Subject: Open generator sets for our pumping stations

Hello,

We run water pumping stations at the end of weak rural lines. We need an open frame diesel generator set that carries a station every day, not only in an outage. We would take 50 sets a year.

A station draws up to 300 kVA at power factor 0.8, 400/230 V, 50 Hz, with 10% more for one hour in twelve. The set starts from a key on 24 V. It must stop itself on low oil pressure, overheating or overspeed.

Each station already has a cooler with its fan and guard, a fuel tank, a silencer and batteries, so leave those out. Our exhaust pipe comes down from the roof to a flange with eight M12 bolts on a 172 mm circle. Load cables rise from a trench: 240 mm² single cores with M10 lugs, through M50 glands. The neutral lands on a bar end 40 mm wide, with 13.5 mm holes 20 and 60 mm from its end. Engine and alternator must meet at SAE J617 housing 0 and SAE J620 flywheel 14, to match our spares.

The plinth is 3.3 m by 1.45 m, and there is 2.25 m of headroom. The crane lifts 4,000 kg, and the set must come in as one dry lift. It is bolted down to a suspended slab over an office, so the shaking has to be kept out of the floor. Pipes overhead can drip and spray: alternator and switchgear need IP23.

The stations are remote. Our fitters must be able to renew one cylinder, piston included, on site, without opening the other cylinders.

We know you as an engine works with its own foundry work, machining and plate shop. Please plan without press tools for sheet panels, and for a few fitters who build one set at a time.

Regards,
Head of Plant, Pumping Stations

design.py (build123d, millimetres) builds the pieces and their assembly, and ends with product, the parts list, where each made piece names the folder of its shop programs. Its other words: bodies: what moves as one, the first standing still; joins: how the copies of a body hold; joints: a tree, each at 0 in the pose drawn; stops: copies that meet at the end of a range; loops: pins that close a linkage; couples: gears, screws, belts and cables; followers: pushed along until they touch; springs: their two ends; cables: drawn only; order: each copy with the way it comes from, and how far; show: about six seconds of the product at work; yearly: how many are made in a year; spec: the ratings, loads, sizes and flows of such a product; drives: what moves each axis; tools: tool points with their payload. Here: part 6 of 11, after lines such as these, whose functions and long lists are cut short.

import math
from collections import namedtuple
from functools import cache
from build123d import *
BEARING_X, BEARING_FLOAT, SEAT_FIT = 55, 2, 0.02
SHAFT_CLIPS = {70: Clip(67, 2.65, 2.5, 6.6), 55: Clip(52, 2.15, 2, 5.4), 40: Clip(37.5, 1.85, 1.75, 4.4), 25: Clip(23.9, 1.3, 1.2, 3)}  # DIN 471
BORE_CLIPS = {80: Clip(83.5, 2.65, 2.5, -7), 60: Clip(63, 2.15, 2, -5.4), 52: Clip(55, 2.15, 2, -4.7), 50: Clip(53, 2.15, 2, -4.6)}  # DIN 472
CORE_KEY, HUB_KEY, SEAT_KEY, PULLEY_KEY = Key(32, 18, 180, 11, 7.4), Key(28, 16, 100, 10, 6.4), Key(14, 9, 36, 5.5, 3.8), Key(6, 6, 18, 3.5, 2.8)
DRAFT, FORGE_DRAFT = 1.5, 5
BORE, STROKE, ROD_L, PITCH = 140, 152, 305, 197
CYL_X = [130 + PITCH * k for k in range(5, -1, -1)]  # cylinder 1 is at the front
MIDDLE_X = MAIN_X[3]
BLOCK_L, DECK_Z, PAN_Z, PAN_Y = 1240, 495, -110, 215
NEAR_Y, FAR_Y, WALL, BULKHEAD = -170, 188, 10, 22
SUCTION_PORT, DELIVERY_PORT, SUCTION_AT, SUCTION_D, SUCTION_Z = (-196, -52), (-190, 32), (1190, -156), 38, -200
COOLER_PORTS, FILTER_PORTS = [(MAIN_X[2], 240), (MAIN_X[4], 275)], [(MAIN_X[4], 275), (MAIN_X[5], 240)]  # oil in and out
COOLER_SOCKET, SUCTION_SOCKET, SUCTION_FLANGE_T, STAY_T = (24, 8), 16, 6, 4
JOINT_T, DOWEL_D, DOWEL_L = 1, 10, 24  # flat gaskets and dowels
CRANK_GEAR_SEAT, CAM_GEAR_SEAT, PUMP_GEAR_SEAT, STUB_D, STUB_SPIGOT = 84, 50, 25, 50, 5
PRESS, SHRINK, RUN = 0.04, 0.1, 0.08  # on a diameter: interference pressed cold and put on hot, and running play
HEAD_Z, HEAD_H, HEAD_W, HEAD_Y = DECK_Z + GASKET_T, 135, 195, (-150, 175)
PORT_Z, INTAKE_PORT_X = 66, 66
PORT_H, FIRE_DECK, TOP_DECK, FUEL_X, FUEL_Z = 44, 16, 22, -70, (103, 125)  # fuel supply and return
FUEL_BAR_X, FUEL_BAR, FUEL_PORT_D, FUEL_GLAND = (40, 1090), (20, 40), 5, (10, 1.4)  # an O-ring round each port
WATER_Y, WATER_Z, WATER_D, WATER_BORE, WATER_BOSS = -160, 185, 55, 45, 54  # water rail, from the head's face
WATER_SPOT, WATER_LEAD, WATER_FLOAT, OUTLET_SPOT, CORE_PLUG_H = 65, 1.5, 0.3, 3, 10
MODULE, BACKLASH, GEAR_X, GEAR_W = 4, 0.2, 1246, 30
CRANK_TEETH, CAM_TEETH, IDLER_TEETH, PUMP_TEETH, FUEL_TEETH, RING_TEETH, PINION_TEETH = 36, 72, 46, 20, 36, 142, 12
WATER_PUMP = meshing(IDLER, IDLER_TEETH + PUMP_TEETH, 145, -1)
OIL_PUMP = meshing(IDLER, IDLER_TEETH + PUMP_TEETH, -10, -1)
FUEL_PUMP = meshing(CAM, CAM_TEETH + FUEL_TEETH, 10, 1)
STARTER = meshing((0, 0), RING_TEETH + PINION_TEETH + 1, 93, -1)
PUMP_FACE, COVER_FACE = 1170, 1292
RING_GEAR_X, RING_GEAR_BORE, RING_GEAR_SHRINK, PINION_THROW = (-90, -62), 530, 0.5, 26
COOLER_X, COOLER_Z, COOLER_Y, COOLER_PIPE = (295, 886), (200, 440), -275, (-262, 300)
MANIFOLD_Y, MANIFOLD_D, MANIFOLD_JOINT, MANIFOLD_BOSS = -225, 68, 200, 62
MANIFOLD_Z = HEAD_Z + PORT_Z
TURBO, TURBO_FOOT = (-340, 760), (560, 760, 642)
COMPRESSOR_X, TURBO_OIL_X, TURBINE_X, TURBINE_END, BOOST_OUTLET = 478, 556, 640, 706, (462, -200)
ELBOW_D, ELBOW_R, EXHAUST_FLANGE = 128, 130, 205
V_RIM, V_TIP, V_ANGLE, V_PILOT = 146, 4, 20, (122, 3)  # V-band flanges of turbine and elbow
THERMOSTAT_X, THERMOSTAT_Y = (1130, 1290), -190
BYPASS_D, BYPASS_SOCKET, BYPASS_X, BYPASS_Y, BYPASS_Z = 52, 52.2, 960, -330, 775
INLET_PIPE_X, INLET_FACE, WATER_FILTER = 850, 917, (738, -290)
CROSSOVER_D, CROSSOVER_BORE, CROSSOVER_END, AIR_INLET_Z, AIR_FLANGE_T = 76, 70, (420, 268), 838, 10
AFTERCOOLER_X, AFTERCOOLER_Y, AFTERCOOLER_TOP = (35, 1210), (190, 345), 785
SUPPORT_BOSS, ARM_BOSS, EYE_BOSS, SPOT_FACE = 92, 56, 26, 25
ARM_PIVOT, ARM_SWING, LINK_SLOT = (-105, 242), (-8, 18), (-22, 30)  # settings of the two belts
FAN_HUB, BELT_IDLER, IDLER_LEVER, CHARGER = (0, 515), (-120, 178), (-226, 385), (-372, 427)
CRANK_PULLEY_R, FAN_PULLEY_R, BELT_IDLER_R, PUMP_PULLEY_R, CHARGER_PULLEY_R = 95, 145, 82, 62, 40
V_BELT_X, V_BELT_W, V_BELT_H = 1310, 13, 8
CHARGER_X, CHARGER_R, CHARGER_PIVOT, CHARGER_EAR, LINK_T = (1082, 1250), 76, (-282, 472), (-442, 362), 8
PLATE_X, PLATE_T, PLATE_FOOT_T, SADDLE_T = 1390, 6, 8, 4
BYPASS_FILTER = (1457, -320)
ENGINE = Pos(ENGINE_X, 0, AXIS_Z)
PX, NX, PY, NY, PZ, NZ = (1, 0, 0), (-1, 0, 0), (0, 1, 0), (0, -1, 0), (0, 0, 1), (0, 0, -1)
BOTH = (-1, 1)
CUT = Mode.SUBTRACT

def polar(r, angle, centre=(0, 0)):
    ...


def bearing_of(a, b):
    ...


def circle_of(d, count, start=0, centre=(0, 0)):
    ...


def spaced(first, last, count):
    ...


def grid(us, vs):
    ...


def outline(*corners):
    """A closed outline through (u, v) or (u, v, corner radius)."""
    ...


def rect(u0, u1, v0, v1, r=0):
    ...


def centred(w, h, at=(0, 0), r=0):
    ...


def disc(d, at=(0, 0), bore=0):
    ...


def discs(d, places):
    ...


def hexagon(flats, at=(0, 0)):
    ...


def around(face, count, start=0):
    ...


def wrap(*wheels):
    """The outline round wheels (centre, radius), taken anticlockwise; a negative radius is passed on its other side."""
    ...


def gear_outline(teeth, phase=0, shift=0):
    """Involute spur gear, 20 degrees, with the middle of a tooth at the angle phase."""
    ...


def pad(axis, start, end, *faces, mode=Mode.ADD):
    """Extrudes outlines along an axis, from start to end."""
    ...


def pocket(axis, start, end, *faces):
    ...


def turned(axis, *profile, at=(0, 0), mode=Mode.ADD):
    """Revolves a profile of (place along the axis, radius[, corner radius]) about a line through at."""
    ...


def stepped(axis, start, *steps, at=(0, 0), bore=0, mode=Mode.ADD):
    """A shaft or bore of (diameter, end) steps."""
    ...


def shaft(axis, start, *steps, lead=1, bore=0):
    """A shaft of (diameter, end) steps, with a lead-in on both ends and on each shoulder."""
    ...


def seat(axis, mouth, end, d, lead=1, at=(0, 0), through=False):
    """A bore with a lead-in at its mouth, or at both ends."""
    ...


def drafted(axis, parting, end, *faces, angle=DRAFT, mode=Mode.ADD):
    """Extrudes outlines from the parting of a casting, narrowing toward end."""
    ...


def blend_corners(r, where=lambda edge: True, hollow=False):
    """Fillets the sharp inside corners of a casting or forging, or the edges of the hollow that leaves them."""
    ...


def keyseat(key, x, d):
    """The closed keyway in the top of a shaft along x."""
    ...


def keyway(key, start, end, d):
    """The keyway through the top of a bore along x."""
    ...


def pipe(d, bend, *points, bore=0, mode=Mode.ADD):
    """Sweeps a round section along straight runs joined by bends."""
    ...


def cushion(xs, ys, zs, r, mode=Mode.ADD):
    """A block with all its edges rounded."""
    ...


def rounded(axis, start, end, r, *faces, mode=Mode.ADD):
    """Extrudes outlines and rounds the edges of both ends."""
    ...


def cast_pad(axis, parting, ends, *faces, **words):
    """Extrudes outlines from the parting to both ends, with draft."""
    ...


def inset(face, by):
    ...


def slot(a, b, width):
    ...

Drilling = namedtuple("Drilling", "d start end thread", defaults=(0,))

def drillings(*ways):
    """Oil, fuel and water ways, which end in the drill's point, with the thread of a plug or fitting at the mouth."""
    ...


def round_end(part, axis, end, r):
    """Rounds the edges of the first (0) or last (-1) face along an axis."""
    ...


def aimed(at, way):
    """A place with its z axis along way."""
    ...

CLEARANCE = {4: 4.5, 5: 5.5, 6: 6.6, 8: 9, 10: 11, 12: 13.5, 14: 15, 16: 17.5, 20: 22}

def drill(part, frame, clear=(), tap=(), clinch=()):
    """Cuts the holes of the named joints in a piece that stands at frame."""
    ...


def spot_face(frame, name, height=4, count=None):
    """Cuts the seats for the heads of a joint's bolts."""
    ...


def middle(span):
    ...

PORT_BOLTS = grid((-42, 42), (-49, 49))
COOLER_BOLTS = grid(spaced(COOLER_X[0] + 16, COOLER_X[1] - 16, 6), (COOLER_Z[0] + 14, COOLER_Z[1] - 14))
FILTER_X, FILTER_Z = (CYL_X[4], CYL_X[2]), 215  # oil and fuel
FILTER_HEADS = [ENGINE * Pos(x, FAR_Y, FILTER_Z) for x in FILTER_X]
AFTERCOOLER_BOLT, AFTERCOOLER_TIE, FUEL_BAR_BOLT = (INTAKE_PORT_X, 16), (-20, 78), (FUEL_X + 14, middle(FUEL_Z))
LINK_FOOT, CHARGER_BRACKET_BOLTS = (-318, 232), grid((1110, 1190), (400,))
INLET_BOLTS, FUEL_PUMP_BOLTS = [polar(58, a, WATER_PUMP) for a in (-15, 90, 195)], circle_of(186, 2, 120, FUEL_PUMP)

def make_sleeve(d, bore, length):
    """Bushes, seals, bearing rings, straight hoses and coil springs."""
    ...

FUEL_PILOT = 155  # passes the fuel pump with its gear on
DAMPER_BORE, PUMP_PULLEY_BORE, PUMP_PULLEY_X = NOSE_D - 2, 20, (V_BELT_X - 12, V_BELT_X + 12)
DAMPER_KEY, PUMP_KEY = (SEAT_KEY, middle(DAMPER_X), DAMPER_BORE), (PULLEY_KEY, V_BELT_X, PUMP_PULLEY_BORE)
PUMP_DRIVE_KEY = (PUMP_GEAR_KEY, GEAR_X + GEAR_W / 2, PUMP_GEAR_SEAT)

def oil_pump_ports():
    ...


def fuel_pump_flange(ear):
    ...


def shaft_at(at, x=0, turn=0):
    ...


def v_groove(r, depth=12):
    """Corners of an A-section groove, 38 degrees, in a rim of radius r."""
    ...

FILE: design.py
def make_pump_pulley():
    x0, x1, r = *PUMP_PULLEY_X, PUMP_PULLEY_R
    with BuildPart() as part:
        turned("X", (x0, 0), (x0, r), *v_groove(r), (x1, r), (x1, 0))
        seat("X", x0, x1, PUMP_PULLEY_BORE, 0.5)
        keyway(PULLEY_KEY, x0, x1, PUMP_PULLEY_BORE)
    return part.part


def make_v_belt():
    path = wrap((WATER_PUMP, PUMP_PULLEY_R), (CHARGER, CHARGER_PULLEY_R)).outer_wire().moved(Plane.YZ.location)
    away = Vector(0, *polar(1, bearing_of(CHARGER, WATER_PUMP)))
    section = outline(*v_groove(PUMP_PULLEY_R, V_BELT_H)).moved(Plane((0, *WATER_PUMP), x_dir=PX, z_dir=Vector(PX).cross(away)).location)
    with BuildPart() as part:
        sweep(section, path)
    return part.part


def make_charger():
    x0, x1, r = CHARGER_X[0] + 22, CHARGER_X[1], CHARGER_R
    with BuildPart() as part:
        turned("X", (x0, 0), (x0, r - 4), (x0 + 40, r - 4), (x0 + 42, r), (x0 + 92, r), (x0 + 92, r - 2), (x0 + 98, r - 2), (x0 + 98, r), (x1, r, 14), (x1, 0), at=CHARGER)
        pocket("X", x0, x0 + 34, *[f.moved(Pos(*CHARGER)) for f in around(rect(r - 12, r, -7, 7), 12, 15)])  # cooling slots
        pad("X", x1 - 25, x1, wrap((CHARGER_PIVOT, 16), (CHARGER, 40)))
        pad("X", BLOCK_L - 25, x1 - 10, wrap((CHARGER_EAR, 13), (CHARGER, 36)))
        pocket("X", x0 + 20, x1, disc(22.1, CHARGER))
        drill(part, ENGINE, ["charger pivot"], ["charger link"])
    return part.part


def make_charger_cover():
    x0 = CHARGER_X[0]
    with BuildPart() as part:
        turned("X", (x0, 0), (x0, CHARGER_R - 2, 10), (x0 + 22, CHARGER_R - 2), (x0 + 22, 0), at=CHARGER)
    return part.part


def make_charger_rotor():
    x1, r = CHARGER_X[1], CHARGER_PULLEY_R
    with BuildPart() as part:
        turned("X", (CHARGER_X[0] + 42.2, 0), (CHARGER_X[0] + 42.2, 11), (x1 + 0.2, 11), (x1 + 0.2, 18), (x1 + 14, 18), (x1 + 14, 72), (x1 + 17, 72), (x1 + 17, 30), (V_BELT_X - 26, 30), (V_BELT_X - 26, r), *v_groove(r), (V_BELT_X + 11, r), (V_BELT_X + 11, 0))
        pad("X", x1 + 3, x1 + 15, *around(rect(42, 70, -1, 1), 12))
    return part.part


BRACKET_PARTING, BRACKET_Z, PIVOT_X = 1150, (335, 442), (1120, CHARGER_X[1] - 25)


def charger_bracket_body(stock=0):
    (y, z), (low, high) = CHARGER_PIVOT, BRACKET_Z
    for s, boss_end in zip(BOTH, (PIVOT_X[0], PIVOT_X[1] + stock)):
        drafted("X", BRACKET_PARTING, BRACKET_PARTING + s * 60, outline((NEAR_Y + 4, low), (NEAR_Y + 4, high), (NEAR_Y - 15, high, 5), (NEAR_Y - 15, low, 5)))
        drafted("X", BRACKET_PARTING, BRACKET_PARTING + s * 14, outline((NEAR_Y - 6, low + 10), (NEAR_Y - 6, high - 12), (y, z + 12), (y, z - 14)))
        drafted("X", BRACKET_PARTING, boss_end, disc(36, CHARGER_PIVOT))


def make_charger_bracket():
    with BuildPart() as part:
        charger_bracket_body()
        pocket("Y", NEAR_Y, NEAR_Y + 5, centred(130, 130, (BRACKET_PARTING, middle(BRACKET_Z))))
        pocket("Y", NEAR_Y - 16, NEAR_Y - 12, *discs(SPOT_FACE, CHARGER_BRACKET_BOLTS))
        drill(part, ENGINE, ["charger bracket"], ["charger pivot"])
    return part.part


def make_charger_link():
    x0, ends = BLOCK_L - 33, [polar(shift, bearing_of(CHARGER_EAR, LINK_FOOT), CHARGER_EAR) for shift in LINK_SLOT]
    with BuildPart() as part:
        pad("X", x0, x0 + LINK_T, slot(ends[0], LINK_FOOT, 28))
        pocket("X", x0, x0 + LINK_T, disc(CLEARANCE[10], LINK_FOOT), slot(*ends, CLEARANCE[10]))
    return part.part


# ================================================================ engine: starter, pumps, coolant and filters
SOLENOID = (STARTER[0], STARTER[1] + 117)
RELAY = (STARTER[0], STARTER[1] + 182)
STARTER_L = 385


def make_starter():
    with BuildPart() as part:
        turned("X", (-25, 0), (-25, 45.9), (0, 45.9), (0, 62), (14, 62), (14, 52), (66, 52), (72, 71), (92, 71), (92, 68), (STARTER_L - 50, 68), (STARTER_L - 50, 69), (STARTER_L, 69, 10), (STARTER_L, 0), at=STARTER)
        pad("X", 0, 14, *[wrap((at, 14), (STARTER, 40)) for at in circle_of(146, 3, 0, STARTER)])
        pad("X", 16, 74, centred(44, 110, (STARTER[0], STARTER[1] + 62), 8))  # shift lever housing
        turned("X", (6, 0), (6, 26, 8), (105, 26), (105, 22), (115, 22), (115, 34, 3), (205, 34), (205, 37), (245, 37, 4), (245, 0), at=SOLENOID)
        pad("X", 130, 200, centred(56, 40, (STARTER[0], STARTER[1] + 78)))
        pad("X", 245, 280, *discs(16, [(SOLENOID[0] + s * 17, SOLENOID[1] - s * 12) for s in BOTH]))  # terminals
        pad("X", STARTER_L, STARTER_L + 16, disc(14, (STARTER[0] - 36, STARTER[1])))
        pad("Y", RELAY[0] - 34, RELAY[0] + 30, disc(58, (40, RELAY[1])), centred(30, 40, (40, RELAY[1] - 32)))  # relay
        pad("Y", RELAY[0] - 44, RELAY[0] - 30, *discs(10, circle_of(34, 3, 30, (40, RELAY[1]))))
        for d, r, xs, angles in ((16, 69, (150, 235), range(50, 360, 60)), (26, 71, (STARTER_L - 28,), range(45, 360, 90))):  # pole screws and brush plugs
            add([Solid.make_cylinder(d / 2, r, Plane((x, *STARTER), z_dir=(0, *polar(1, a)))) for x, a in grid(xs, angles)])
        pad("X", 62, 72, *discs(11, circle_of(126, 6, 0, STARTER)))  # screws of the nose
        pad("Y", STARTER[0] - 33, STARTER[0], *[hexagon(10, (x, STARTER[1] + 72)) for x in (142, 188)])  # screws of the solenoid's foot
        stepped("X", -25, (22.1, -10), (30.2, 22), at=STARTER, mode=CUT)
        drill(part, ENGINE, ["starter"])
    return part.part


def make_starter_pinion():
    x0 = RING_GEAR_X[1] + 4
    with BuildPart() as part:
        pad("X", x0, x0 + 24, gear_outline(PINION_TEETH, shift=0.45))
        stepped("X", x0 + 24, (22, PINION_THROW - 10), (30, 22))
    return part.part


PUMP_OUTLET_X = 1000
PUMP_NIPPLES = [((1023, -205, 105), NX), ((950, WATER_PUMP[0], WATER_PUMP[1] - 47), NZ)]  # to and from the coolant filter


def make_water_pump():
    y, z = WATER_PUMP
    outlet = [(1051, COOLER_PIPE[0], z + 40), (1051, *COOLER_PIPE), (PUMP_OUTLET_X, *COOLER_PIPE)]
    bypass = [(BYPASS_X, BYPASS_Y, 255), (BYPASS_X, BYPASS_Y, z + 5), (BYPASS_X, y, z + 5)]
    with BuildPart() as part:
        turned("X", (INLET_FACE, 0), (INLET_FACE, 47), (1020, 47), (1024, 82, 18), (1080, 82, 18), (1084, 42), (1128, 42), (1128, 46), (PUMP_FACE - 15, 46), (PUMP_FACE - 15, 56), (PUMP_FACE, 56), (PUMP_FACE, 45.9), (PUMP_FACE + 40, 45.9), (PUMP_FACE + 40, 0), at=WATER_PUMP)
        pad("X", PUMP_FACE - 15, PUMP_FACE, *[wrap((at, 13), (WATER_PUMP, 44)) for at in circle_of(126, 2, 145, WATER_PUMP)])
        pad("X", INLET_FACE, INLET_FACE + 14, *[wrap((at, 12), (WATER_PUMP, 44)) for at in INLET_BOLTS])
        pipe(62, 36, *outlet)
        pipe(BYPASS_D, 34, *bypass)
        for port in PUMP_NIPPLES:
            nipple(*port)
        stepped("X", INLET_FACE, (72, 1032), (146, 1072), (25.1, PUMP_FACE + 40), at=WATER_PUMP, mode=CUT)
        pipe(DUCT_SEAT[0] - 6, 36, *outlet, mode=CUT)
        seat("X", PUMP_OUTLET_X, PUMP_OUTLET_X + DUCT_SEAT[1], DUCT_SEAT[0], at=COOLER_PIPE)
        pipe(BYPASS_D - 10, 34, *bypass, mode=CUT)
        drill(part, ENGINE, ["water pump"], ["water inlet"])
    return part.part


def make_water_pump_shaft():
    with BuildPart() as part:
        stepped("X", 1040, (30, 1066), (130, 1071.8), (PUMP_GEAR_SEAT, GEAR_X), (PUMP_GEAR_SEAT + PRESS, GEAR_X + GEAR_W), (PUMP_GEAR_SEAT, PUMP_PULLEY_X[0]), (PUMP_PULLEY_BORE - SEAT_FIT, PUMP_PULLEY_X[1] - 0.5))
        pad("X", 1042, 1067, *around(rect(26, 63, -2, 2), 7))
        keyseat(*PUMP_DRIVE_KEY)
        keyseat(*PUMP_KEY)
        drill(part, shaft_at(WATER_PUMP), tap=["pump pulley"])
    return part.part


INLET_PIPE_Z, INLET_PIPE_END = -42, -345
HOSE_BEAD = ((1, -1), (6, 1.5), (8, 1.5), (11, -1))  # under the cap
INLET_D, INLET_BORE, INLET_BEND, HEATER_Y = 84, 72, 48, WATER_PUMP[0] - 54
INLET_RUN = [(INLET_FACE, *WATER_PUMP), (INLET_PIPE_X, *WATER_PUMP), (INLET_PIPE_X, WATER_PUMP[0], INLET_PIPE_Z), (INLET_PIPE_X, INLET_PIPE_END, INLET_PIPE_Z)]
HEATER_BOSSES = [(40, 20, (INLET_PIPE_X + 2, 26)), (28, 12, (INLET_PIPE_X - 12, 80))]


def inlet_run(past):
    return [Vector(INLET_RUN[0]) + (past, 0, 0), *INLET_RUN[1:3], Vector(INLET_RUN[3]) - (0, past, 0)]


def water_inlet_body(stock=0):
    y = WATER_PUMP[0]
    pipe(INLET_D, INLET_BEND, Vector(INLET_RUN[0]) - (6, 0, 0), *INLET_RUN[1:])
    plate = wrap(*[(at, 14) for at in INLET_BOLTS[:1]], (polar(0.5, 40, WATER_PUMP), 50), (INLET_BOLTS[1], 14), (polar(0.5, 140, WATER_PUMP), 50), (INLET_BOLTS[2], 14), (polar(0.5, 270, WATER_PUMP), 48))
    add(parted_flange("X", INLET_FACE, INLET_FACE - 16, plate, stock, y))
    turned("Y", *[(INLET_PIPE_END + back, INLET_D / 2 + out) for back, out in HOSE_BEAD], at=(INLET_PIPE_X, INLET_PIPE_Z))
    cast_pad("Y", y, (y - 46, y + 46), rect(INLET_PIPE_X - 56, INLET_PIPE_X + 56, 48, 64, 5))
    for d, _, at in HEATER_BOSSES:
        drafted("Y", y, HEATER_Y, disc(d + 2, at))


def make_water_inlet():
    with BuildPart() as part:
        water_inlet_body()
        pocket("Y", HEATER_Y, HEATER_Y + 7, *[disc(d, at) for _, d, at in HEATER_BOSSES])
        pipe(INLET_BORE, INLET_BEND, *inlet_run(1), mode=CUT)
        spot_face(ENGINE, "water inlet")
        drill(part, ENGINE, ["water inlet"])
    return part.part


def make_inlet_cap():  # for shipping: the cooler's hose takes its place
    with BuildPart() as part:
        turned("Z", (-26, 41), (-26, 47), (5, 47, 6), (5, 0), (0, 0), (0, 41), *[(-back, INLET_D / 2 + out) for back, out in HOSE_BEAD])
    return part.part


OIL_PORTS = [(996, 10), (998, -62), (930, -62)]


def make_oil_pump():
    y = OIL_PUMP[0]
    with BuildPart() as part:
        turned("X", (925, 0), (925, 36, 10), (985, 36), (990, 48), (PUMP_FACE - 80, 48), (PUMP_FACE - 80, 77, 3), (PUMP_FACE, 77), (PUMP_FACE, 45.9), (PUMP_FACE + 40, 45.9), (PUMP_FACE + 40, 0), at=OIL_PUMP)
        pad("Y", y - 24, y - 4, *[wrap((at, 14), ((960, -20), 20)) for at in OIL_PORTS[1:]])
        pad("Y", y - 56, y - 4, *discs(34, OIL_PORTS), disc(40, (955, -24)))
        pocket("Y", y - 56, y - 46, *discs(16, OIL_PORTS))
        pad("X", PUMP_FACE - 70, PUMP_FACE, oil_pump_ports())
        pocket("X", 1112, PUMP_FACE, disc(32, SUCTION_PORT), disc(22, DELIVERY_PORT))
        pocket("X", 1114, 1146, slot(OIL_PUMP, SUCTION_PORT, 20), slot(OIL_PUMP, DELIVERY_PORT, 18))
        stepped("X", 1110, (60.2, 1150), (25.1, PUMP_FACE + 40), at=OIL_PUMP, mode=CUT)
        drill(part, ENGINE, ["oil pump"])
    return part.part


def make_pump_shaft():
    with BuildPart() as part:
        stepped("X", 1110.1, (60, 1149.9), (PUMP_GEAR_SEAT, GEAR_X), (PUMP_GEAR_SEAT + PRESS, GEAR_X + GEAR_W))
        keyseat(*PUMP_DRIVE_KEY)
    return part.part


FUEL_PUMP_PORTS = {"inlet": ((930, FUEL_PUMP[0], 70), NX), "rail": ((1055, FUEL_PUMP[0], FUEL_PUMP[1] + 145), PZ), "spill": ((1100, FUEL_PUMP[0] + 30, 78), PX), "tank": ((1015, FUEL_PUMP[0] + 65, 10), PY)}
NIPPLE_L = 24


def nipple(at, way):
    """A hose nipple that comes with its unit."""
    with BuildPart() as part:
        pad("Z", -2, 8, hexagon(17))
        pad("Z", 8, NIPPLE_L, disc(12, bore=8))
    add(part.part.moved(aimed(at, way)))


def make_fuel_pump():
    y, z = FUEL_PUMP
    with BuildPart() as part:
        stepped("X", 1080, (100, BLOCK_L - 25), (FUEL_PILOT - RUN, BLOCK_L), at=FUEL_PUMP)
        pad("X", BLOCK_L - 40, BLOCK_L - 25, *fuel_pump_flange(14))
        cushion((930, 1100), (y - 65, y + 65), (z - 65, z + 95), 18)
        pad("Z", z + 90, z + 145, disc(56, (975, y)), disc(44, (1055, y)))  # actuator and shut-off valve
        for at, way in FUEL_PUMP_PORTS.values():
            nipple(at, way)
        stepped("X", 1110, (60.2, 1150), (25.1, BLOCK_L), at=FUEL_PUMP, mode=CUT)
        drill(part, ENGINE, ["fuel pump"])
    return part.part


COOLER_FACE, COOLER_ROOF, DUCT_END, DUCT_SEAT = NEAR_Y - JOINT_T, COOLER_Y + 9, COOLER_X[1] + 8, (50, 12)


def cooler_room():
    """Inside the walls, round the bosses of the bolts."""
    return rect(COOLER_X[0] + 11, COOLER_X[1] - 11, COOLER_Z[0] + 11, COOLER_Z[1] - 11, 6) - discs(22, COOLER_BOLTS)


def cooler_body(stock=0):
    (x0, x1), top = COOLER_X, COOLER_Y - 1
    with BuildPart() as duct:
        turned("X", (x0 + 40, 0), (x0 + 40, 12), (x0 + 220, 27, 200), (x1 - 30, 29), (x1 - 26, 34), (DUCT_END + stock, 34), (DUCT_END + stock, 0), at=COOLER_PIPE)
    with BuildPart() as box:
        pad("Y", top, COOLER_FACE + stock, rect(x0, x1, *COOLER_Z, 12))
        round_end(box, "Y", 0, 3)
        rounded("Y", top - 6, top + 5, 2, centred(100, 50, (540, 386), 22))
        pad("Y", top - 6, top + 2, disc(60, (728, 383)), disc(38, (832, 392)), disc(30, (655, 385)))
        pocket("Y", COOLER_ROOF, COOLER_FACE + stock, *cooler_room().faces())
    add([box.part, duct.part])
    blend_corners(3, lambda edge: abs((edge @ 0.5).Y - top) < 0.1)
    stepped("X", x0 + 225, (40, DUCT_END - 20), (DUCT_SEAT[0] - 6, DUCT_END + stock), at=COOLER_PIPE, mode=CUT)
    pocket("Y", COOLER_PIPE[0], NEAR_Y, centred(90, 32, (x0 + 275, COOLER_PIPE[1]), 12))  # the water leaves over the middle of the core


def make_cooler_housing():
    with BuildPart() as part:
        cooler_body()
        seat("X", DUCT_END, DUCT_END - DUCT_SEAT[1], DUCT_SEAT[0], at=COOLER_PIPE)
        spot_face(ENGINE, "cooler")
        drill(part, ENGINE, ["cooler"])
    return part.part


def make_cooler_gasket():
    with BuildPart() as part:
        pad("Y", COOLER_FACE, NEAR_Y, *(rect(*COOLER_X, *COOLER_Z, 12) - cooler_room()).faces())
        drill(part, ENGINE, ["cooler"])
    return part.part


def make_cooler_core():
    plate, (socket, depth) = rect(COOLER_PORTS[1][0] - 60, COOLER_PORTS[0][0] + 22, COOLER_Z[0] + 26.5, COOLER_Z[1] - 36, 8), COOLER_SOCKET
    levels = spaced(NEAR_Y - 56, NEAR_Y - 16, 5)
    with BuildPart() as part:
        for y in levels:
            pad("Y", y, y + 6, plate)
        for at in COOLER_PORTS:
            stepped("Y", levels[0], (32, NEAR_Y), (socket + 2 * PRESS, NEAR_Y + depth), at=at)
        pad("Y", COOLER_ROOF + 1, levels[0], *discs(20, [(x, 380) for x, _ in COOLER_PORTS]))  # the housing keeps the core in its sockets
        for y in levels:
            pocket("Y", y + 0.8, y + 5.2, inset(plate, 1))
        pocket("Y", levels[0] + 2, NEAR_Y + depth, *discs(20, COOLER_PORTS))
    return part.part


TRANSFER_D, TRANSFER_BORE, TRANSFER_L, TRANSFER_LAND = 52, 40, 130, 13
TRANSFER_SEALS, TRANSFER_GROOVE = (5.5, TRANSFER_L - 5.5), (45.6, 3.6)  # an O-ring at each end


def make_transfer_tube():
    spigot, (groove_d, groove_w) = DUCT_SEAT[0] - 2 * RUN, TRANSFER_GROOVE
    with BuildPart() as part:
        shaft("Z", 0, (spigot, TRANSFER_LAND), (TRANSFER_D, TRANSFER_L - TRANSFER_LAND), (spigot, TRANSFER_L), lead=0.8, bore=TRANSFER_BORE)
        for z in TRANSFER_SEALS:
            pocket("Z", z - groove_w / 2, z + groove_w / 2, disc(TRANSFER_D, bore=groove_d))
    return part.part


WATER_REACH, WATER_COLLAR, WATER_GROOVE, WATER_CLIP = 16, (60, 3), (50.6, 3.6), SHAFT_CLIPS[WATER_D]
WATER_TUBE_L, OUTLET_TUBE_L = (gap - WATER_FLOAT + 2 * WATER_REACH for gap in (PITCH - 2 * WATER_BOSS, HEAD_W / 2 + OUTLET_SPOT - WATER_BOSS))
WATER_CLIP_Z = WATER_TUBE_L - WATER_REACH - WATER_CLIP.width


def water_seals(length):
    return 5.5, length - 5.5


def water_tube(length, collar_end):
    """Floats on an O-ring at each end."""
    groove_d, groove_w = WATER_GROOVE
    shaft("Z", 0, (WATER_D - 2 * RUN, WATER_REACH), (WATER_COLLAR[0], collar_end), (WATER_D - 2 * RUN, length), lead=0.5, bore=WATER_BORE)
    for z in water_seals(length):
        pocket("Z", z - groove_w / 2, z + groove_w / 2, disc(WATER_D, bore=groove_d))


def make_water_tube():
    """Joins two rocker boxes; with its circlip out of the groove it slides into the front one, and either head lifts off alone."""
    with BuildPart() as part:
        water_tube(WATER_TUBE_L, WATER_REACH + WATER_COLLAR[1])
        pocket("Z", WATER_CLIP_Z, WATER_CLIP_Z + WATER_CLIP.width, disc(WATER_D, bore=WATER_CLIP.groove))
    return part.part


def make_outlet_tube():
    with BuildPart() as part:
        water_tube(OUTLET_TUBE_L, OUTLET_TUBE_L - WATER_REACH)
    return part.part


def make_core_plug(d):
    r, h = d / 2, CORE_PLUG_H
    with BuildPart() as part:
        turned("Z", (0, r - 2), (0, r + PRESS), (h, r + PRESS, 2), (h, 0), (h - 2, 0), (h - 2, r - 2))
    return part.part


WATER_SENDER_AT, WATER_RETURN_AT = (1252, 675), (1262, 700)
COLUMN_X, COLUMN_Y, COLUMN_PAD = (CYL_X[0] + HEAD_W / 2, CYL_X[0] + HEAD_W / 2 + 86), (-215, -116), (522, 626)
STUB_TOPS, THERMOSTAT_D, THERMOSTAT_Z, BYPASS_SEAT = (853, 872), 60, 812, (THERMOSTAT_Y - 62, 20)
THERMOSTAT_CLIP, RAIL_SEAT = BORE_CLIPS[THERMOSTAT_D], (WATER_Y, HEAD_Z + WATER_Z)


def thermostat_chest(wall):
    half = 44 - wall
    with BuildPart() as chest:
        cast_pad("Y", THERMOSTAT_Y, (THERMOSTAT_Y - half, THERMOSTAT_Y + half), rect(THERMOSTAT_X[0] - half, THERMOSTAT_X[1] + half, 731 + wall, 811 - wall, 22 - wall))
        for end in (0, -1):
            round_end(chest, "Y", end, 18 - wall)
    return chest.part


def thermostat_body(stock=0):
    """Parted through the axes of its two outlets."""
    (x0, x1), y = COLUMN_X, THERMOSTAT_Y
    add(thermostat_chest(0))
    cast_pad("Y", y, COLUMN_Y, rect(x0 + 1, x1 + 3.5, 590, 770, 8))
    cast_pad("Y", y, (y - 10, COLUMN_Y[1]), rect(x0 - 4.5, x1 + 3.5, *COLUMN_PAD, 8))
    for x, top in zip(THERMOSTAT_X, STUB_TOPS):
        turned("Z", (790, 0), (790, 40), (824, 40), (828, 36), (top - 8, 36), (top - 5, 38), (top - 2, 36), (top + stock, 36), (top + 1.4 * stock, 0), at=(x, y))
    drafted("Y", y, BYPASS_SEAT[0] - stock, disc(69, (THERMOSTAT_X[0], BYPASS_Z)))
    blend_corners(3, lambda edge: (edge @ 0.5).X < THERMOSTAT_X[0] + 55 and (edge @ 0.5).Z < 826)


def thermostat_core(past):
    (x0, x1), y = COLUMN_X, THERMOSTAT_Y
    with BuildPart() as core:
        add(thermostat_chest(8))
        cast_pad("Y", y, (COLUMN_Y[0] + 13, COLUMN_Y[1] - 16), rect(x0 + 17, x1 - 7, 640, 760, 10))
        cast_pad("Y", y, (y - 2, COLUMN_Y[1] - 30), rect(x0 + 8, x1 - 8, COLUMN_PAD[0] + 9, 648, 10))
        for x, top in zip(THERMOSTAT_X, STUB_TOPS):
            turned("Z", (790, 0), (790, THERMOSTAT_D / 2 - 3), (top + past, THERMOSTAT_D / 2 - 3), (top + past + 2, 0), at=(x, y))
    return core.part


def make_thermostat_housing():
    x0, y, groove = COLUMN_X[0], THERMOSTAT_Y, THERMOSTAT_Z + 6
    with BuildPart() as part:
        thermostat_body()
        add(thermostat_core(1), mode=CUT)
        pocket("X", x0 - 5, x0, rect(HEAD_Y[0] - 6, COLUMN_Y[1], *COLUMN_PAD))  # pad against the head
        for x, top in zip(THERMOSTAT_X, STUB_TOPS):
            stepped("Z", THERMOSTAT_Z, (THERMOSTAT_D, groove), (THERMOSTAT_CLIP.groove, groove + THERMOSTAT_CLIP.width), (THERMOSTAT_D, top), at=(x, y), mode=CUT)
        pocket("X", x0, x0 + OUTLET_SPOT, disc(WATER_SPOT, RAIL_SEAT))
        seat("X", x0 + OUTLET_SPOT, x0 + 22, WATER_D, WATER_LEAD, RAIL_SEAT)
        stepped("Y", BYPASS_SEAT[0], (BYPASS_SOCKET, sum(BYPASS_SEAT)), (24, y - 30), at=(THERMOSTAT_X[0], BYPASS_Z), mode=CUT)  # the small hole meters the bypass
        pocket("Y", COLUMN_Y[0], y, disc(14, WATER_SENDER_AT))
        pocket("Y", y, COLUMN_Y[1], disc(24, WATER_RETURN_AT))
        spot_face(ENGINE, "thermostat")
        drill(part, ENGINE, ["thermostat"])
    return part.part


def make_thermostat():
    with BuildPart() as part:
        turned("Z", (-40, 0), (-40, 9), (-10, 9), (-8, 22), (0, 22), (0, THERMOSTAT_D / 2 - 0.05), (6, THERMOSTAT_D / 2 - 0.05), (6, 24), (18, 6), (18, 0))
    return part.part


BYPASS_KNEE, BYPASS_DOWN = Vector(THERMOSTAT_X[0], BYPASS_Y + 8, BYPASS_Z), Vector(-1, 0, -8).normalized()
BYPASS_RUN = [BYPASS_KNEE + BYPASS_DOWN * 65, BYPASS_KNEE + BYPASS_DOWN * 170, (BYPASS_X - 14, BYPASS_Y, 530), (BYPASS_X, BYPASS_Y, 340), (BYPASS_X, BYPASS_Y, 265)]
BYPASS_BEND, BYPASS_WALL = 80, 3


def make_bypass_tube():
    with BuildPart() as part:
        pipe(BYPASS_D, BYPASS_BEND, *BYPASS_RUN, bore=BYPASS_D - 2 * BYPASS_WALL)
    return part.part


def make_bypass_elbow():
    with BuildPart() as part:
        pipe(BYPASS_D, 60, (BYPASS_KNEE.X, THERMOSTAT_Y - 42, BYPASS_Z), BYPASS_KNEE, BYPASS_RUN[0], bore=BYPASS_D - 2 * BYPASS_WALL)
    return part.part


def make_hose_clamp(d):
    with BuildPart() as part:
        pad("Z", -7, 7, disc(d + 1.5), centred(24, 10, (0, -d / 2 - 4), 3))
        pad("X", 10, 19, hexagon(7, (-d / 2 - 4.5, 0)))  # head of the worm
        pocket("Z", -7, 7, disc(d))
    return part.part


def make_filter(d, length):
    with BuildPart() as part:
        turned("Z", (0, 12), (0, d / 2 + 1.5, 2), (-8, d / 2 + 1.5), (-10, d / 2), (-length, d / 2, 12), (-length, 0), (2 - length, 0), (2 - length, d / 2 - 2, 10), (-20, d / 2 - 2), (-20, 12))
        pocket("Z", -6, 0, disc(76, bore=44))
        pocket("Z", -20, 0, *discs(10, circle_of(60, 6, 30)))
    return part.part


def filter_seat(at=(0, 0)):
    stepped("Z", -16, (24, 0), (92, 12), (60, 36), at=at)


WATER_FILTER_SEAT = ENGINE * Pos(*WATER_FILTER, 78)
BYPASS_FILTER_SEAT = Pos(*BYPASS_FILTER, 1365)
TWIN_FILTERS = [(-55, 75), (55, 75)]
BYPASS_NIPPLE, WATER_FILTER_NIPPLES = ((-50, 115, 33), PY), [((47, 30, z), PY) for z in (54, 34)]


def make_water_filter_head():
    back = NEAR_Y - WATER_FILTER[1]
    with BuildPart() as part:
        filter_seat()
        cushion((-38, 62), (-30, 30), (20, 72), 10)
        pad("Z", 60, 108, disc(18, (-22, -12)))  # shut-off cock
        pad("Z", 100, 110, rect(-32, 50, -19, -5, 5))
        pad("Y", -38, 0, disc(30, (4, 42)))
        pad("X", -14, 14, outline((0, 30), (back - 5, 60), (back - 5, 104), (0, 66)))
        pad("Y", back - 10, back, rect(-56, 56, 55, 108, 8))
        for port in WATER_FILTER_NIPPLES:
            nipple(*port)
        drill(part, WATER_FILTER_SEAT, ["water filter"])
    return part.part


def make_bypass_filter_head():
    back = PLATE_X + PLATE_T - BYPASS_FILTER[0]
    with BuildPart() as part:
        filter_seat()
        pad("X", back, back + 20, rect(-14, 115, 14, 52, 8))
        pad("X", back + 10, 0, rect(-14, 26, 14, 34))
        pad("Y", -52, 0, disc(22, (0, 25)))
        nipple(*BYPASS_NIPPLE)
        drill(part, BYPASS_FILTER_SEAT, tap=["bypass filter"])
    return part.part


def twin_head_body():
    for at in TWIN_FILTERS:
        filter_seat(at)
    pad("Z", 12, 42, rect(-112, 112, 6, 95, 10))
    pad("Y", 0, 12, rect(-118, 118, 10, 78, 8))


FILTER_NIPPLES = [((s * 112, TWIN_FILTERS[0][1], 26), (s, 0, 0)) for s in BOTH]

def make_twin_filter_head():
    (x_in, z_in), (x_out, z_out) = [(x - FILTER_X[0], z - FILTER_Z) for x, z in FILTER_PORTS]
    inner, outer = TWIN_FILTERS[0][1], TWIN_FILTERS[0][1] - 30
    with BuildPart() as part:
        twin_head_body()
        pad("Y", 6, outer + 16, slot((x_in, z_out + 4), (x_in, z_in), 26))
        nipple(*FILTER_NIPPLES[0])
        pipe(19, 12, (x_in, 0, z_in), (x_in, outer, z_in), (x_in, outer, z_out), (TWIN_FILTERS[0][0] - 10, outer, z_out), mode=CUT)  # to the outsides of both elements
        pipe(19, 12, (x_out, 0, z_out), (x_out, inner, z_out), (TWIN_FILTERS[1][0] + 10, inner, z_out), mode=CUT)  # from their middles
        pocket("Z", -16, z_out, *discs(17, TWIN_FILTERS), *discs(16, [(x, outer) for x, _ in TWIN_FILTERS]))
        drill(part, FILTER_HEADS[0], ["filter head"])
    return part.part


def make_fuel_filter_head():
    with BuildPart() as part:
        twin_head_body()
        for port in FILTER_NIPPLES:
            nipple(*port)
        drill(part, FILTER_HEADS[1], ["filter head"])
    return part.part


FUEL_BAR_Y = HEAD_Y[1] + FUEL_BAR[0] / 2
FUEL_RAILS = [Drilling(7, (FUEL_BAR_X[1], FUEL_BAR_Y, HEAD_Z + z), (CYL_X[-1] + FUEL_X - 4, FUEL_BAR_Y, HEAD_Z + z), 10) for z in FUEL_Z]  # supply and return
FUEL_PORTS = [(x + FUEL_X, HEAD_Z + z) for x in CYL_X for z in FUEL_Z]


def make_fuel_manifold():
    """Bolted on before the heads are drawn down, so that it lines their faces up."""
    with BuildPart() as part:
        pad("X", *FUEL_BAR_X, centred(*FUEL_BAR, (FUEL_BAR_Y, HEAD_Z + middle(FUEL_Z))))
        drillings(*FUEL_RAILS)
        pocket("Y", HEAD_Y[1], FUEL_BAR_Y, *discs(FUEL_PORT_D, FUEL_PORTS))
        pocket("Y", HEAD_Y[1], HEAD_Y[1] + FUEL_GLAND[1], *discs(FUEL_GLAND[0], FUEL_PORTS))
        drill(part, ENGINE, ["fuel manifold"])
    return part.part


# ================================================================ engine: exhaust, turbocharger and air
MANIFOLD_OUT = MANIFOLD_Y - HEAD_Y[0]
CENTRE_MANIFOLD = ENGINE * Pos(MIDDLE_X, HEAD_Y[0], MANIFOLD_Z)
END_MANIFOLDS = [ENGINE * Pos(x, HEAD_Y[0], MANIFOLD_Z) * Rot(0, turn, 0) for x, turn in ((CYL_X[-1], 0), (CYL_X[0], 180))]
MANIFOLD_BORE = MANIFOLD_D - 14
MANIFOLD_SPIGOT, MANIFOLD_LAP = MANIFOLD_D - 4, 26  # slip joints
END_MANIFOLD_L = 2.5 * PITCH - MANIFOLD_JOINT + MANIFOLD_LAP - 3


def port_flange(x, stock):
    pad("Y", -12, stock, centred(106, 120, (x, 0), 12))
    drafted("Y", -6, -MANIFOLD_BOSS - stock, *discs(21.5, [(x + dx, z) for dx, z in PORT_BOLTS]), angle=1)
    drafted("Y", -6, 4 - MANIFOLD_BOSS, *[centred(84, 12, (x, z)) for _, z in PORT_BOLTS[:2]], angle=1)


def end_manifold_pipes(d, past, **words):
    pipe(d, 38, (0, past, 0), (0, MANIFOLD_OUT, 0), (END_MANIFOLD_L + past, MANIFOLD_OUT, 0), **words)
    pad("Y", MANIFOLD_OUT, past, disc(d - 4, (PITCH, 0)), **words)


def end_manifold_body(stock=0):
    end_manifold_pipes(MANIFOLD_D, stock)
    for x in (0, PITCH):
        port_flange(x, stock)
    blend_corners(3, lambda edge: edge.length > 2.8 * MANIFOLD_D)  # round the branches


def make_end_manifold():
    with BuildPart() as part:
        end_manifold_body()
        end_manifold_pipes(MANIFOLD_BORE, 1, mode=CUT)
        pocket("X", END_MANIFOLD_L - MANIFOLD_LAP, END_MANIFOLD_L, disc(MANIFOLD_D + 2, (MANIFOLD_OUT, 0), MANIFOLD_SPIGOT - 0.2))
        drill(part, END_MANIFOLDS[0], ["manifold"])
    return part.part


TURBO_PAD_Y, TURBO_PAD_Z, TURBINE_INLETS = TURBO[0] - HEAD_Y[0], TURBO_FOOT[2] - MANIFOLD_Z, (TURBINE_X - 16, TURBINE_X + 20)


def centre_manifold_pipes(d, past, **words):
    """The rear and the front three cylinders each have their own way to the turbine."""
    (rear, front), y, top, end = [x - MIDDLE_X for x in TURBINE_INLETS], TURBO_PAD_Y, TURBO_PAD_Z + past, MANIFOLD_JOINT + past
    pipe(d, 42, (-end, MANIFOLD_OUT, 0), (rear, MANIFOLD_OUT, 0), (rear, y, 10), (rear, y, top), **words)
    pipe(d + 1, 44, (end, MANIFOLD_OUT, 0), (PITCH / 2 + 12, MANIFOLD_OUT, 0), (front, y, 4), (front, y, top), **words)
    pad("Y", MANIFOLD_OUT, past, disc(d - 4, (-PITCH / 2, 0)), **words)
    pad("Y", MANIFOLD_OUT - 10, past, disc(d - 4, (PITCH / 2, 0)), **words)


def centre_manifold_body(stock=0):
    end, y = MANIFOLD_JOINT + stock, TURBO_PAD_Y
    centre_manifold_pipes(MANIFOLD_D, -4)
    for s in BOTH:
        turned("X", (s * end, 0), (s * end, 40), (s * (MANIFOLD_JOINT - 36), 42, 5), (s * (MANIFOLD_JOINT - 44), 30), (s * (MANIFOLD_JOINT - 44), 0), at=(MANIFOLD_OUT, 0))
        port_flange(s * PITCH / 2, stock)
    pad("Y", MANIFOLD_OUT - 17, MANIFOLD_OUT, disc(MANIFOLD_D - 4, (PITCH / 2, 0)))
    pad("Z", TURBO_PAD_Z - 17, TURBO_PAD_Z + stock, rect(TURBO_FOOT[0] - MIDDLE_X, TURBO_FOOT[1] - MIDDLE_X, y - 54, y + 54, 12))


def make_centre_manifold():
    with BuildPart() as part:
        centre_manifold_body()
        centre_manifold_pipes(MANIFOLD_BORE, 1, mode=CUT)
        for s in BOTH:
            seat("X", s * MANIFOLD_JOINT, s * (MANIFOLD_JOINT - MANIFOLD_LAP), MANIFOLD_SPIGOT, at=(MANIFOLD_OUT, 0))
        spot_face(CENTRE_MANIFOLD, "turbo")
        drill(part, CENTRE_MANIFOLD, ["manifold", "turbo"])
    return part.part


SNOUT_X, SNOUT_D, BACKPLATE_X, TURBINE_FACE = 415, 146, 516, 596
BOOST_Z = 126  # top of the compressor's outlet, from the turbocharger's axis


def make_compressor_housing():
    x, y = BOOST_OUTLET[0], BOOST_OUTLET[1] - TURBO[0]
    outlet = [(COMPRESSOR_X, 96, 10), (x, y, 62), (x, y, BOOST_Z)]
    with BuildPart() as part:
        turned("X", (SNOUT_X, 0), (SNOUT_X, SNOUT_D / 2), (452, SNOUT_D / 2), (444, 142, 28), (508, 142, 24), (508, 0))
        stepped("X", 500, (256, BACKPLATE_X))
        pipe(CROSSOVER_D, 42, *outlet)
        turned("X", (SNOUT_X, 0), (SNOUT_X, 66), (462, 52), (482, 52), (498, 72), (498, 84), (458, 84, 8), (453, 134, 20), (502, 134, 18), (504, 100), (BACKPLATE_X, 100), (BACKPLATE_X, 0), mode=CUT)
        pipe(CROSSOVER_D - 32, 42, *outlet, mode=CUT)
    return part.part


def make_turbo_core():
    with BuildPart() as part:
        turned("X", (506, 8.05), (506, 100), (BACKPLATE_X, 100), (BACKPLATE_X, 122), (526, 122, 3), (530, 48, 8), (580, 46, 8), (584, 78), (TURBINE_FACE, 78), (TURBINE_FACE, 62), (612, 62), (612, 8.05))
        pad("Z", 30, 118, disc(22, (TURBO_OIL_X, 0)))  # oil feed
        pad("Z", 100, 114, hexagon(27, (TURBO_OIL_X, 0)))
        pad("Z", -78, -30, centred(40, 56, (TURBO_OIL_X, 0), 10))  # oil drain
        pad("X", 578, 586, *[hexagon(13, at) for at in circle_of(132, 8, 22.5)])
    return part.part


def v_flank(r):
    """How far the cone of a V-band flange lies from the joint, at radius r."""
    return V_TIP + (V_RIM / 2 - r) * math.tan(math.radians(V_ANGLE))


def make_turbine_housing():
    foot = TURBO_FOOT[2] - TURBO[1]
    with BuildPart() as part:
        turned("X", (TURBINE_FACE, 0), (TURBINE_FACE, 80), (598, 126, 30), (672, 126, 26), (690, 100, 14), (690, 0), at=(0, 12))
        stepped("X", 680, (ELBOW_D, TURBINE_END), (V_PILOT[0] - 0.2, TURBINE_END + V_PILOT[1] - 0.5))
        turned("X", *[(TURBINE_END - v_flank(d / 2), d / 2) for d in (ELBOW_D - 2, V_RIM)], (TURBINE_END, V_RIM / 2), (TURBINE_END, ELBOW_D / 2 - 1))
        pad("Z", foot, foot + 15, rect(*TURBO_FOOT[:2], -54, 54, 12))
        turned("X", (TURBINE_FACE, 0), (TURBINE_FACE, 62), (616, 62), (616, 72), (606, 104, 14), (672, 104, 14), (640, 66), (660, 54), (TURBINE_END, 58), (TURBINE_END, 0), mode=CUT)
        pocket("Z", foot, foot + 8, slot(*grid(TURBINE_INLETS, (0,)), MANIFOLD_BORE))
        pocket("Z", foot, foot + 36, centred(52, 52, (TURBINE_X - 4, 0), 14))
        drill(part, shaft_at(TURBO), tap=["turbo"])
    return part.part


def make_turbo_rotor():
    with BuildPart() as part:
        turned("X", (452, 0), (452, 9), (464, 12), (496, 22, 20), (503, 68), (505.8, 68), (505.8, 8), (612.2, 8), (612.2, 56), (616, 56), (626, 20, 14), (668, 12), (668, 0))
        for blade, count in ((outline((466, 8), (466, 50), (483, 50), (499, 67), (504, 67), (504, 8)), 7), (outline((614, 8), (614, 55), (640, 55), (664, 50), (664, 8)), 9)):
            vane = Solid.extrude(blade.moved(Pos(0, 0, -0.75)), (0, 0, 1.5))
            add([vane.rotate(Axis.X, 360 * k / count) for k in range(count)])
    return part.part


ELBOW_REACH, ELBOW_RISE, ELBOW_BORE, ELBOW_RIM = ELBOW_R + 28, ELBOW_R + 12, ELBOW_D - 12, V_RIM + 8
ELBOW_NECK = ELBOW_D / 2 + 1
V_RELIEF = [(-1, ELBOW_RIM), (-1, V_RIM / 2), (V_TIP, V_RIM / 2), (v_flank(ELBOW_NECK), ELBOW_NECK), (14, ELBOW_NECK), (14, ELBOW_RIM)]  # turned off the cast rim
ELBOW_RUN = [(0, 0, 0), (ELBOW_REACH, 0, 0), (ELBOW_REACH, 0, ELBOW_RISE)]


def parted_flange(axis, face, back, plate, stock, parting=0):
    """A flange across the parting at that y: its back, and the stock on its face, fall away to both sides."""
    reach, way = 110, math.copysign(1, back - face)
    front, fall = face - way * stock, way * reach * math.tan(math.radians(DRAFT))
    section = [(front + fall * bool(stock), -reach), (front, 0), (front + fall * bool(stock), reach), (back - fall, reach), (back, 0), (back - fall, -reach)]
    with BuildPart() as part:
        pad(axis, front, back, plate)
        pad("Z" if axis == "X" else "X", -3 * reach, 3 * reach, outline(*[(u, parting + y) if axis == "X" else (parting + y, u) for u, y in section]), mode=Mode.INTERSECT)
    return part.part


def elbow_body(stock=0):
    pipe(ELBOW_D, ELBOW_R, *ELBOW_RUN)
    add([parted_flange("X", 0, 11.5, disc(ELBOW_RIM), stock), parted_flange("Z", ELBOW_RISE, ELBOW_RISE - 11.5, disc(EXHAUST_FLANGE, (ELBOW_REACH, 0)), stock)])
    blend_corners(5, lambda edge: edge.length > ELBOW_D and (edge @ 0.5).X > ELBOW_D / 2)


def make_exhaust_elbow():
    with BuildPart() as part:
        elbow_body()
        pipe(ELBOW_BORE, ELBOW_R, *ELBOW_RUN, mode=CUT)
        turned("X", *V_RELIEF, mode=CUT)
        stepped("X", 0, V_PILOT, mode=CUT)
        pocket("Z", ELBOW_R, ELBOW_RISE, *discs(14, circle_of(172, 8, 22.5, (ELBOW_REACH, 0))))
    return part.part


def make_v_band():
    """Its flanks wedge both cones together as the bolt shortens it; its back stays clear of the rims."""
    lip, back, t = V_RIM / 2 - 6, V_RIM / 2 + 2, 1.5
    side = [(v_flank(back), back), (v_flank(lip), lip), (v_flank(lip) + t, lip), (v_flank(back + t) + t, back + t)]
    with BuildPart() as part:
        turned("Z", *side, *[(-z, r) for z, r in reversed(side)])
        pocket("Z", -10, 10, rect(-4, 4, -V_RIM, 0))
        pad("Z", -4.5, 4.5, *[centred(12, 13, (s * 13, -back - 6.5), 2) for s in BOTH])  # trunnions
        pad("X", -22, 34, disc(6, (-back - 7, 0)))
        pad("X", 19, 25, hexagon(10, (-back - 7, 0)))
    return part.part


CROSSOVER_Z, CROSSOVER_SPAN = (TURBO[1] + BOOST_Z + 6, 985), math.dist(BOOST_OUTLET, CROSSOVER_END)
CROSSOVER_LEG = CROSSOVER_Z[1] - CROSSOVER_Z[0]
CROSSOVER_KNEES = [ENGINE * Pos(*a, CROSSOVER_Z[1]) * Rot(0, 0, bearing_of(a, b)) for a, b in ((BOOST_OUTLET, CROSSOVER_END), (CROSSOVER_END, BOOST_OUTLET))]


def make_crossover():
    return make_sleeve(CROSSOVER_D, CROSSOVER_BORE, CROSSOVER_SPAN - 2 * CROSSOVER_LEG)


def make_crossover_riser():
    return make_sleeve(CROSSOVER_D, CROSSOVER_BORE, CROSSOVER_Z[0] - AIR_INLET_Z - AIR_FLANGE_T)


def make_crossover_elbow():
    with BuildPart() as part:
        pipe(CROSSOVER_D, CROSSOVER_D, (0, 0, -CROSSOVER_LEG), (0, 0, 0), (CROSSOVER_LEG, 0, 0), bore=CROSSOVER_BORE)
    return part.part


def air_flange(at=(0, 0)):
    return [wrap(((at[0] + s * 58, at[1]), 14), (at, 50)) for s in BOTH]


def make_crossover_flange():
    with BuildPart() as part:
        pad("Z", 0, AIR_FLANGE_T, *air_flange())
        pocket("Z", 0, AIR_FLANGE_T, disc(CROSSOVER_BORE))
        drill(part, ENGINE * Pos(*CROSSOVER_END, AIR_INLET_Z), ["crossover"])
    return part.part


INTAKE_FACE, INTAKE_FLANGE_Z, CORE_FLOOR = HEAD_Y[1] + JOINT_T, (HEAD_Z + 2, HEAD_Z + 93), 655
LID_CORD_D, LID_GROOVE_W, LID_GROOVE_H = 3, 4, 2.3  # a cord seals the aftercooler's lid
CORE_PORT, CORE_BOSS, CORE_HOLE_D = (CROSSOVER_END[1], 705), 3, 24.5  # coolant, at both ends


def intake_ports():
    return [centred(35, PORT_H - 3, (x + INTAKE_PORT_X, MANIFOLD_Z - 1.5), 6) for x in CYL_X]


def aftercooler_opening():
    (x0, x1), (y0, y1) = AFTERCOOLER_X, AFTERCOOLER_Y
    return rect(x0 + 9, x1 - 9, y0 + 20, y1 - 20, 4)


def lid_cord_line(grown=0):
    (x0, x1), (y0, y1) = AFTERCOOLER_X, AFTERCOOLER_Y
    end, side = 4.5 - grown, 17 - grown
    return rect(x0 + end, x1 - end, y0 + side, y1 - side, 8 + grown)


def aftercooler_body(stock=0):
    (x0, x1), (y0, y1), rim = AFTERCOOLER_X, AFTERCOOLER_Y, AFTERCOOLER_TOP + stock
    ties = [(x + AFTERCOOLER_TIE[0], HEAD_Z + AFTERCOOLER_TIE[1]) for x in CYL_X]
    pad("X", x0, x1, outline((y0, rim), (y0, 648, 8), (y0 + 14, 634, 8), (y0 + 14, 528, 8), (y1, 543, 60), (y1, rim)))
    pad("Y", INTAKE_FACE - stock, y0 + 1, rect(x0 + 40, x1 + 1, *INTAKE_FLANGE_Z, 8))
    pad("Y", y0, y0 + 20, *[rect(x + INTAKE_PORT_X - 26, x + INTAKE_PORT_X + 26, MANIFOLD_Z - 31, INTAKE_FLANGE_Z[1] - 0.5, 10) for x in CYL_X])
    rounded("X", x0 + 9, x1 - 9, 4, outline((y0 + 20, rim + 20, 5), (y0 + 20, 760, 6), (y0 + 8.5, 746, 6), (y0 + 8.5, 652, 6), (y0 + 22.5, 638, 6), (y0 + 22.5, 537.5, 6), (y1 - 8.5, 551, 52), (y1 - 8.5, 746, 6), (y1 - 20, 760, 6), (y1 - 20, rim + 20, 5)), mode=CUT)
    pad("Y", y0, y1 + 1, *discs(28, ties))
    for x, s in zip(AFTERCOOLER_X, BOTH):
        pad("X", x - s, x + s * (CORE_BOSS + stock), disc(44, CORE_PORT))
    pocket("Y", INTAKE_FACE - stock, y0 + 30, *intake_ports())


def make_aftercooler():
    with BuildPart() as part:
        aftercooler_body()
        pocket("X", AFTERCOOLER_X[0] - CORE_BOSS, AFTERCOOLER_X[1] + CORE_BOSS, disc(CORE_HOLE_D, CORE_PORT))
        spot_face(ENGINE, "aftercooler")
        spot_face(ENGINE, "aftercooler tie", 8)
        drill(part, ENGINE, ["aftercooler", "aftercooler tie"], ["aftercooler lid"])
    return part.part


def make_intake_gasket():
    with BuildPart() as part:
        pad("Y", HEAD_Y[1], INTAKE_FACE, rect(AFTERCOOLER_X[0] + 40, AFTERCOOLER_X[1], *INTAKE_FLANGE_Z, 8))
        pocket("Y", HEAD_Y[1], INTAKE_FACE, *intake_ports())
        drill(part, ENGINE, ["aftercooler", "aftercooler tie"])
    return part.part


def make_aftercooler_gasket():
    path = lid_cord_line().outer_wire().moved(Pos(0, 0, AFTERCOOLER_TOP + LID_GROOVE_H / 2))
    section = disc(LID_CORD_D).moved(Plane(path @ 0, x_dir=PZ, z_dir=path % 0).location)
    with BuildPart() as part:
        sweep(section, path)
    return part.part


def make_aftercooler_core():
    x0, x1 = AFTERCOOLER_X
    with BuildPart() as part:
        pad("Z", CORE_FLOOR, AFTERCOOLER_TOP - 3, inset(aftercooler_opening(), 1.5))
        pocket("Z", CORE_FLOOR, AFTERCOOLER_TOP, *[centred(26, 36, (x, CORE_PORT[0] + s * 34)) for x in spaced(x0 + 60, x1 - 60, 32) for s in BOTH])  # air ways between the fins
        stepped("X", x0, (24, x0 + 28), (18, x1 - 28), (24, x1), at=CORE_PORT, mode=CUT)
    return part.part


def aftercooler_lid_body(stock=0):
    top, (x, y) = AFTERCOOLER_TOP, CROSSOVER_END
    rounded("Y", y - 55, y + 55, 8, outline((70, top - 20, 9), (1170, top - 20, 9), (1170, top + 9, 10), (x + 150, top + 43, 80), (x - 150, top + 43, 60), (70, top + 9, 10)))
    pocket("Z", top - 20, top + 2, rect(*AFTERCOOLER_X, *AFTERCOOLER_Y))
    pad("Z", top - stock, top + 11, rect(*AFTERCOOLER_X, *AFTERCOOLER_Y, 4))
    rounded("Y", y - 46, y + 46, 4, outline((90, top - 20, 5), (1140, top - 20, 5), (1140, top + 1, 6), (x + 148, top + 34, 72), (x - 148, top + 34, 52), (90, top + 2, 6)), mode=CUT)
    pad("Z", top + 26, AIR_INLET_Z + stock, *air_flange(CROSSOVER_END))
    pocket("Z", top, AIR_INLET_Z + stock, disc(CROSSOVER_BORE, CROSSOVER_END))
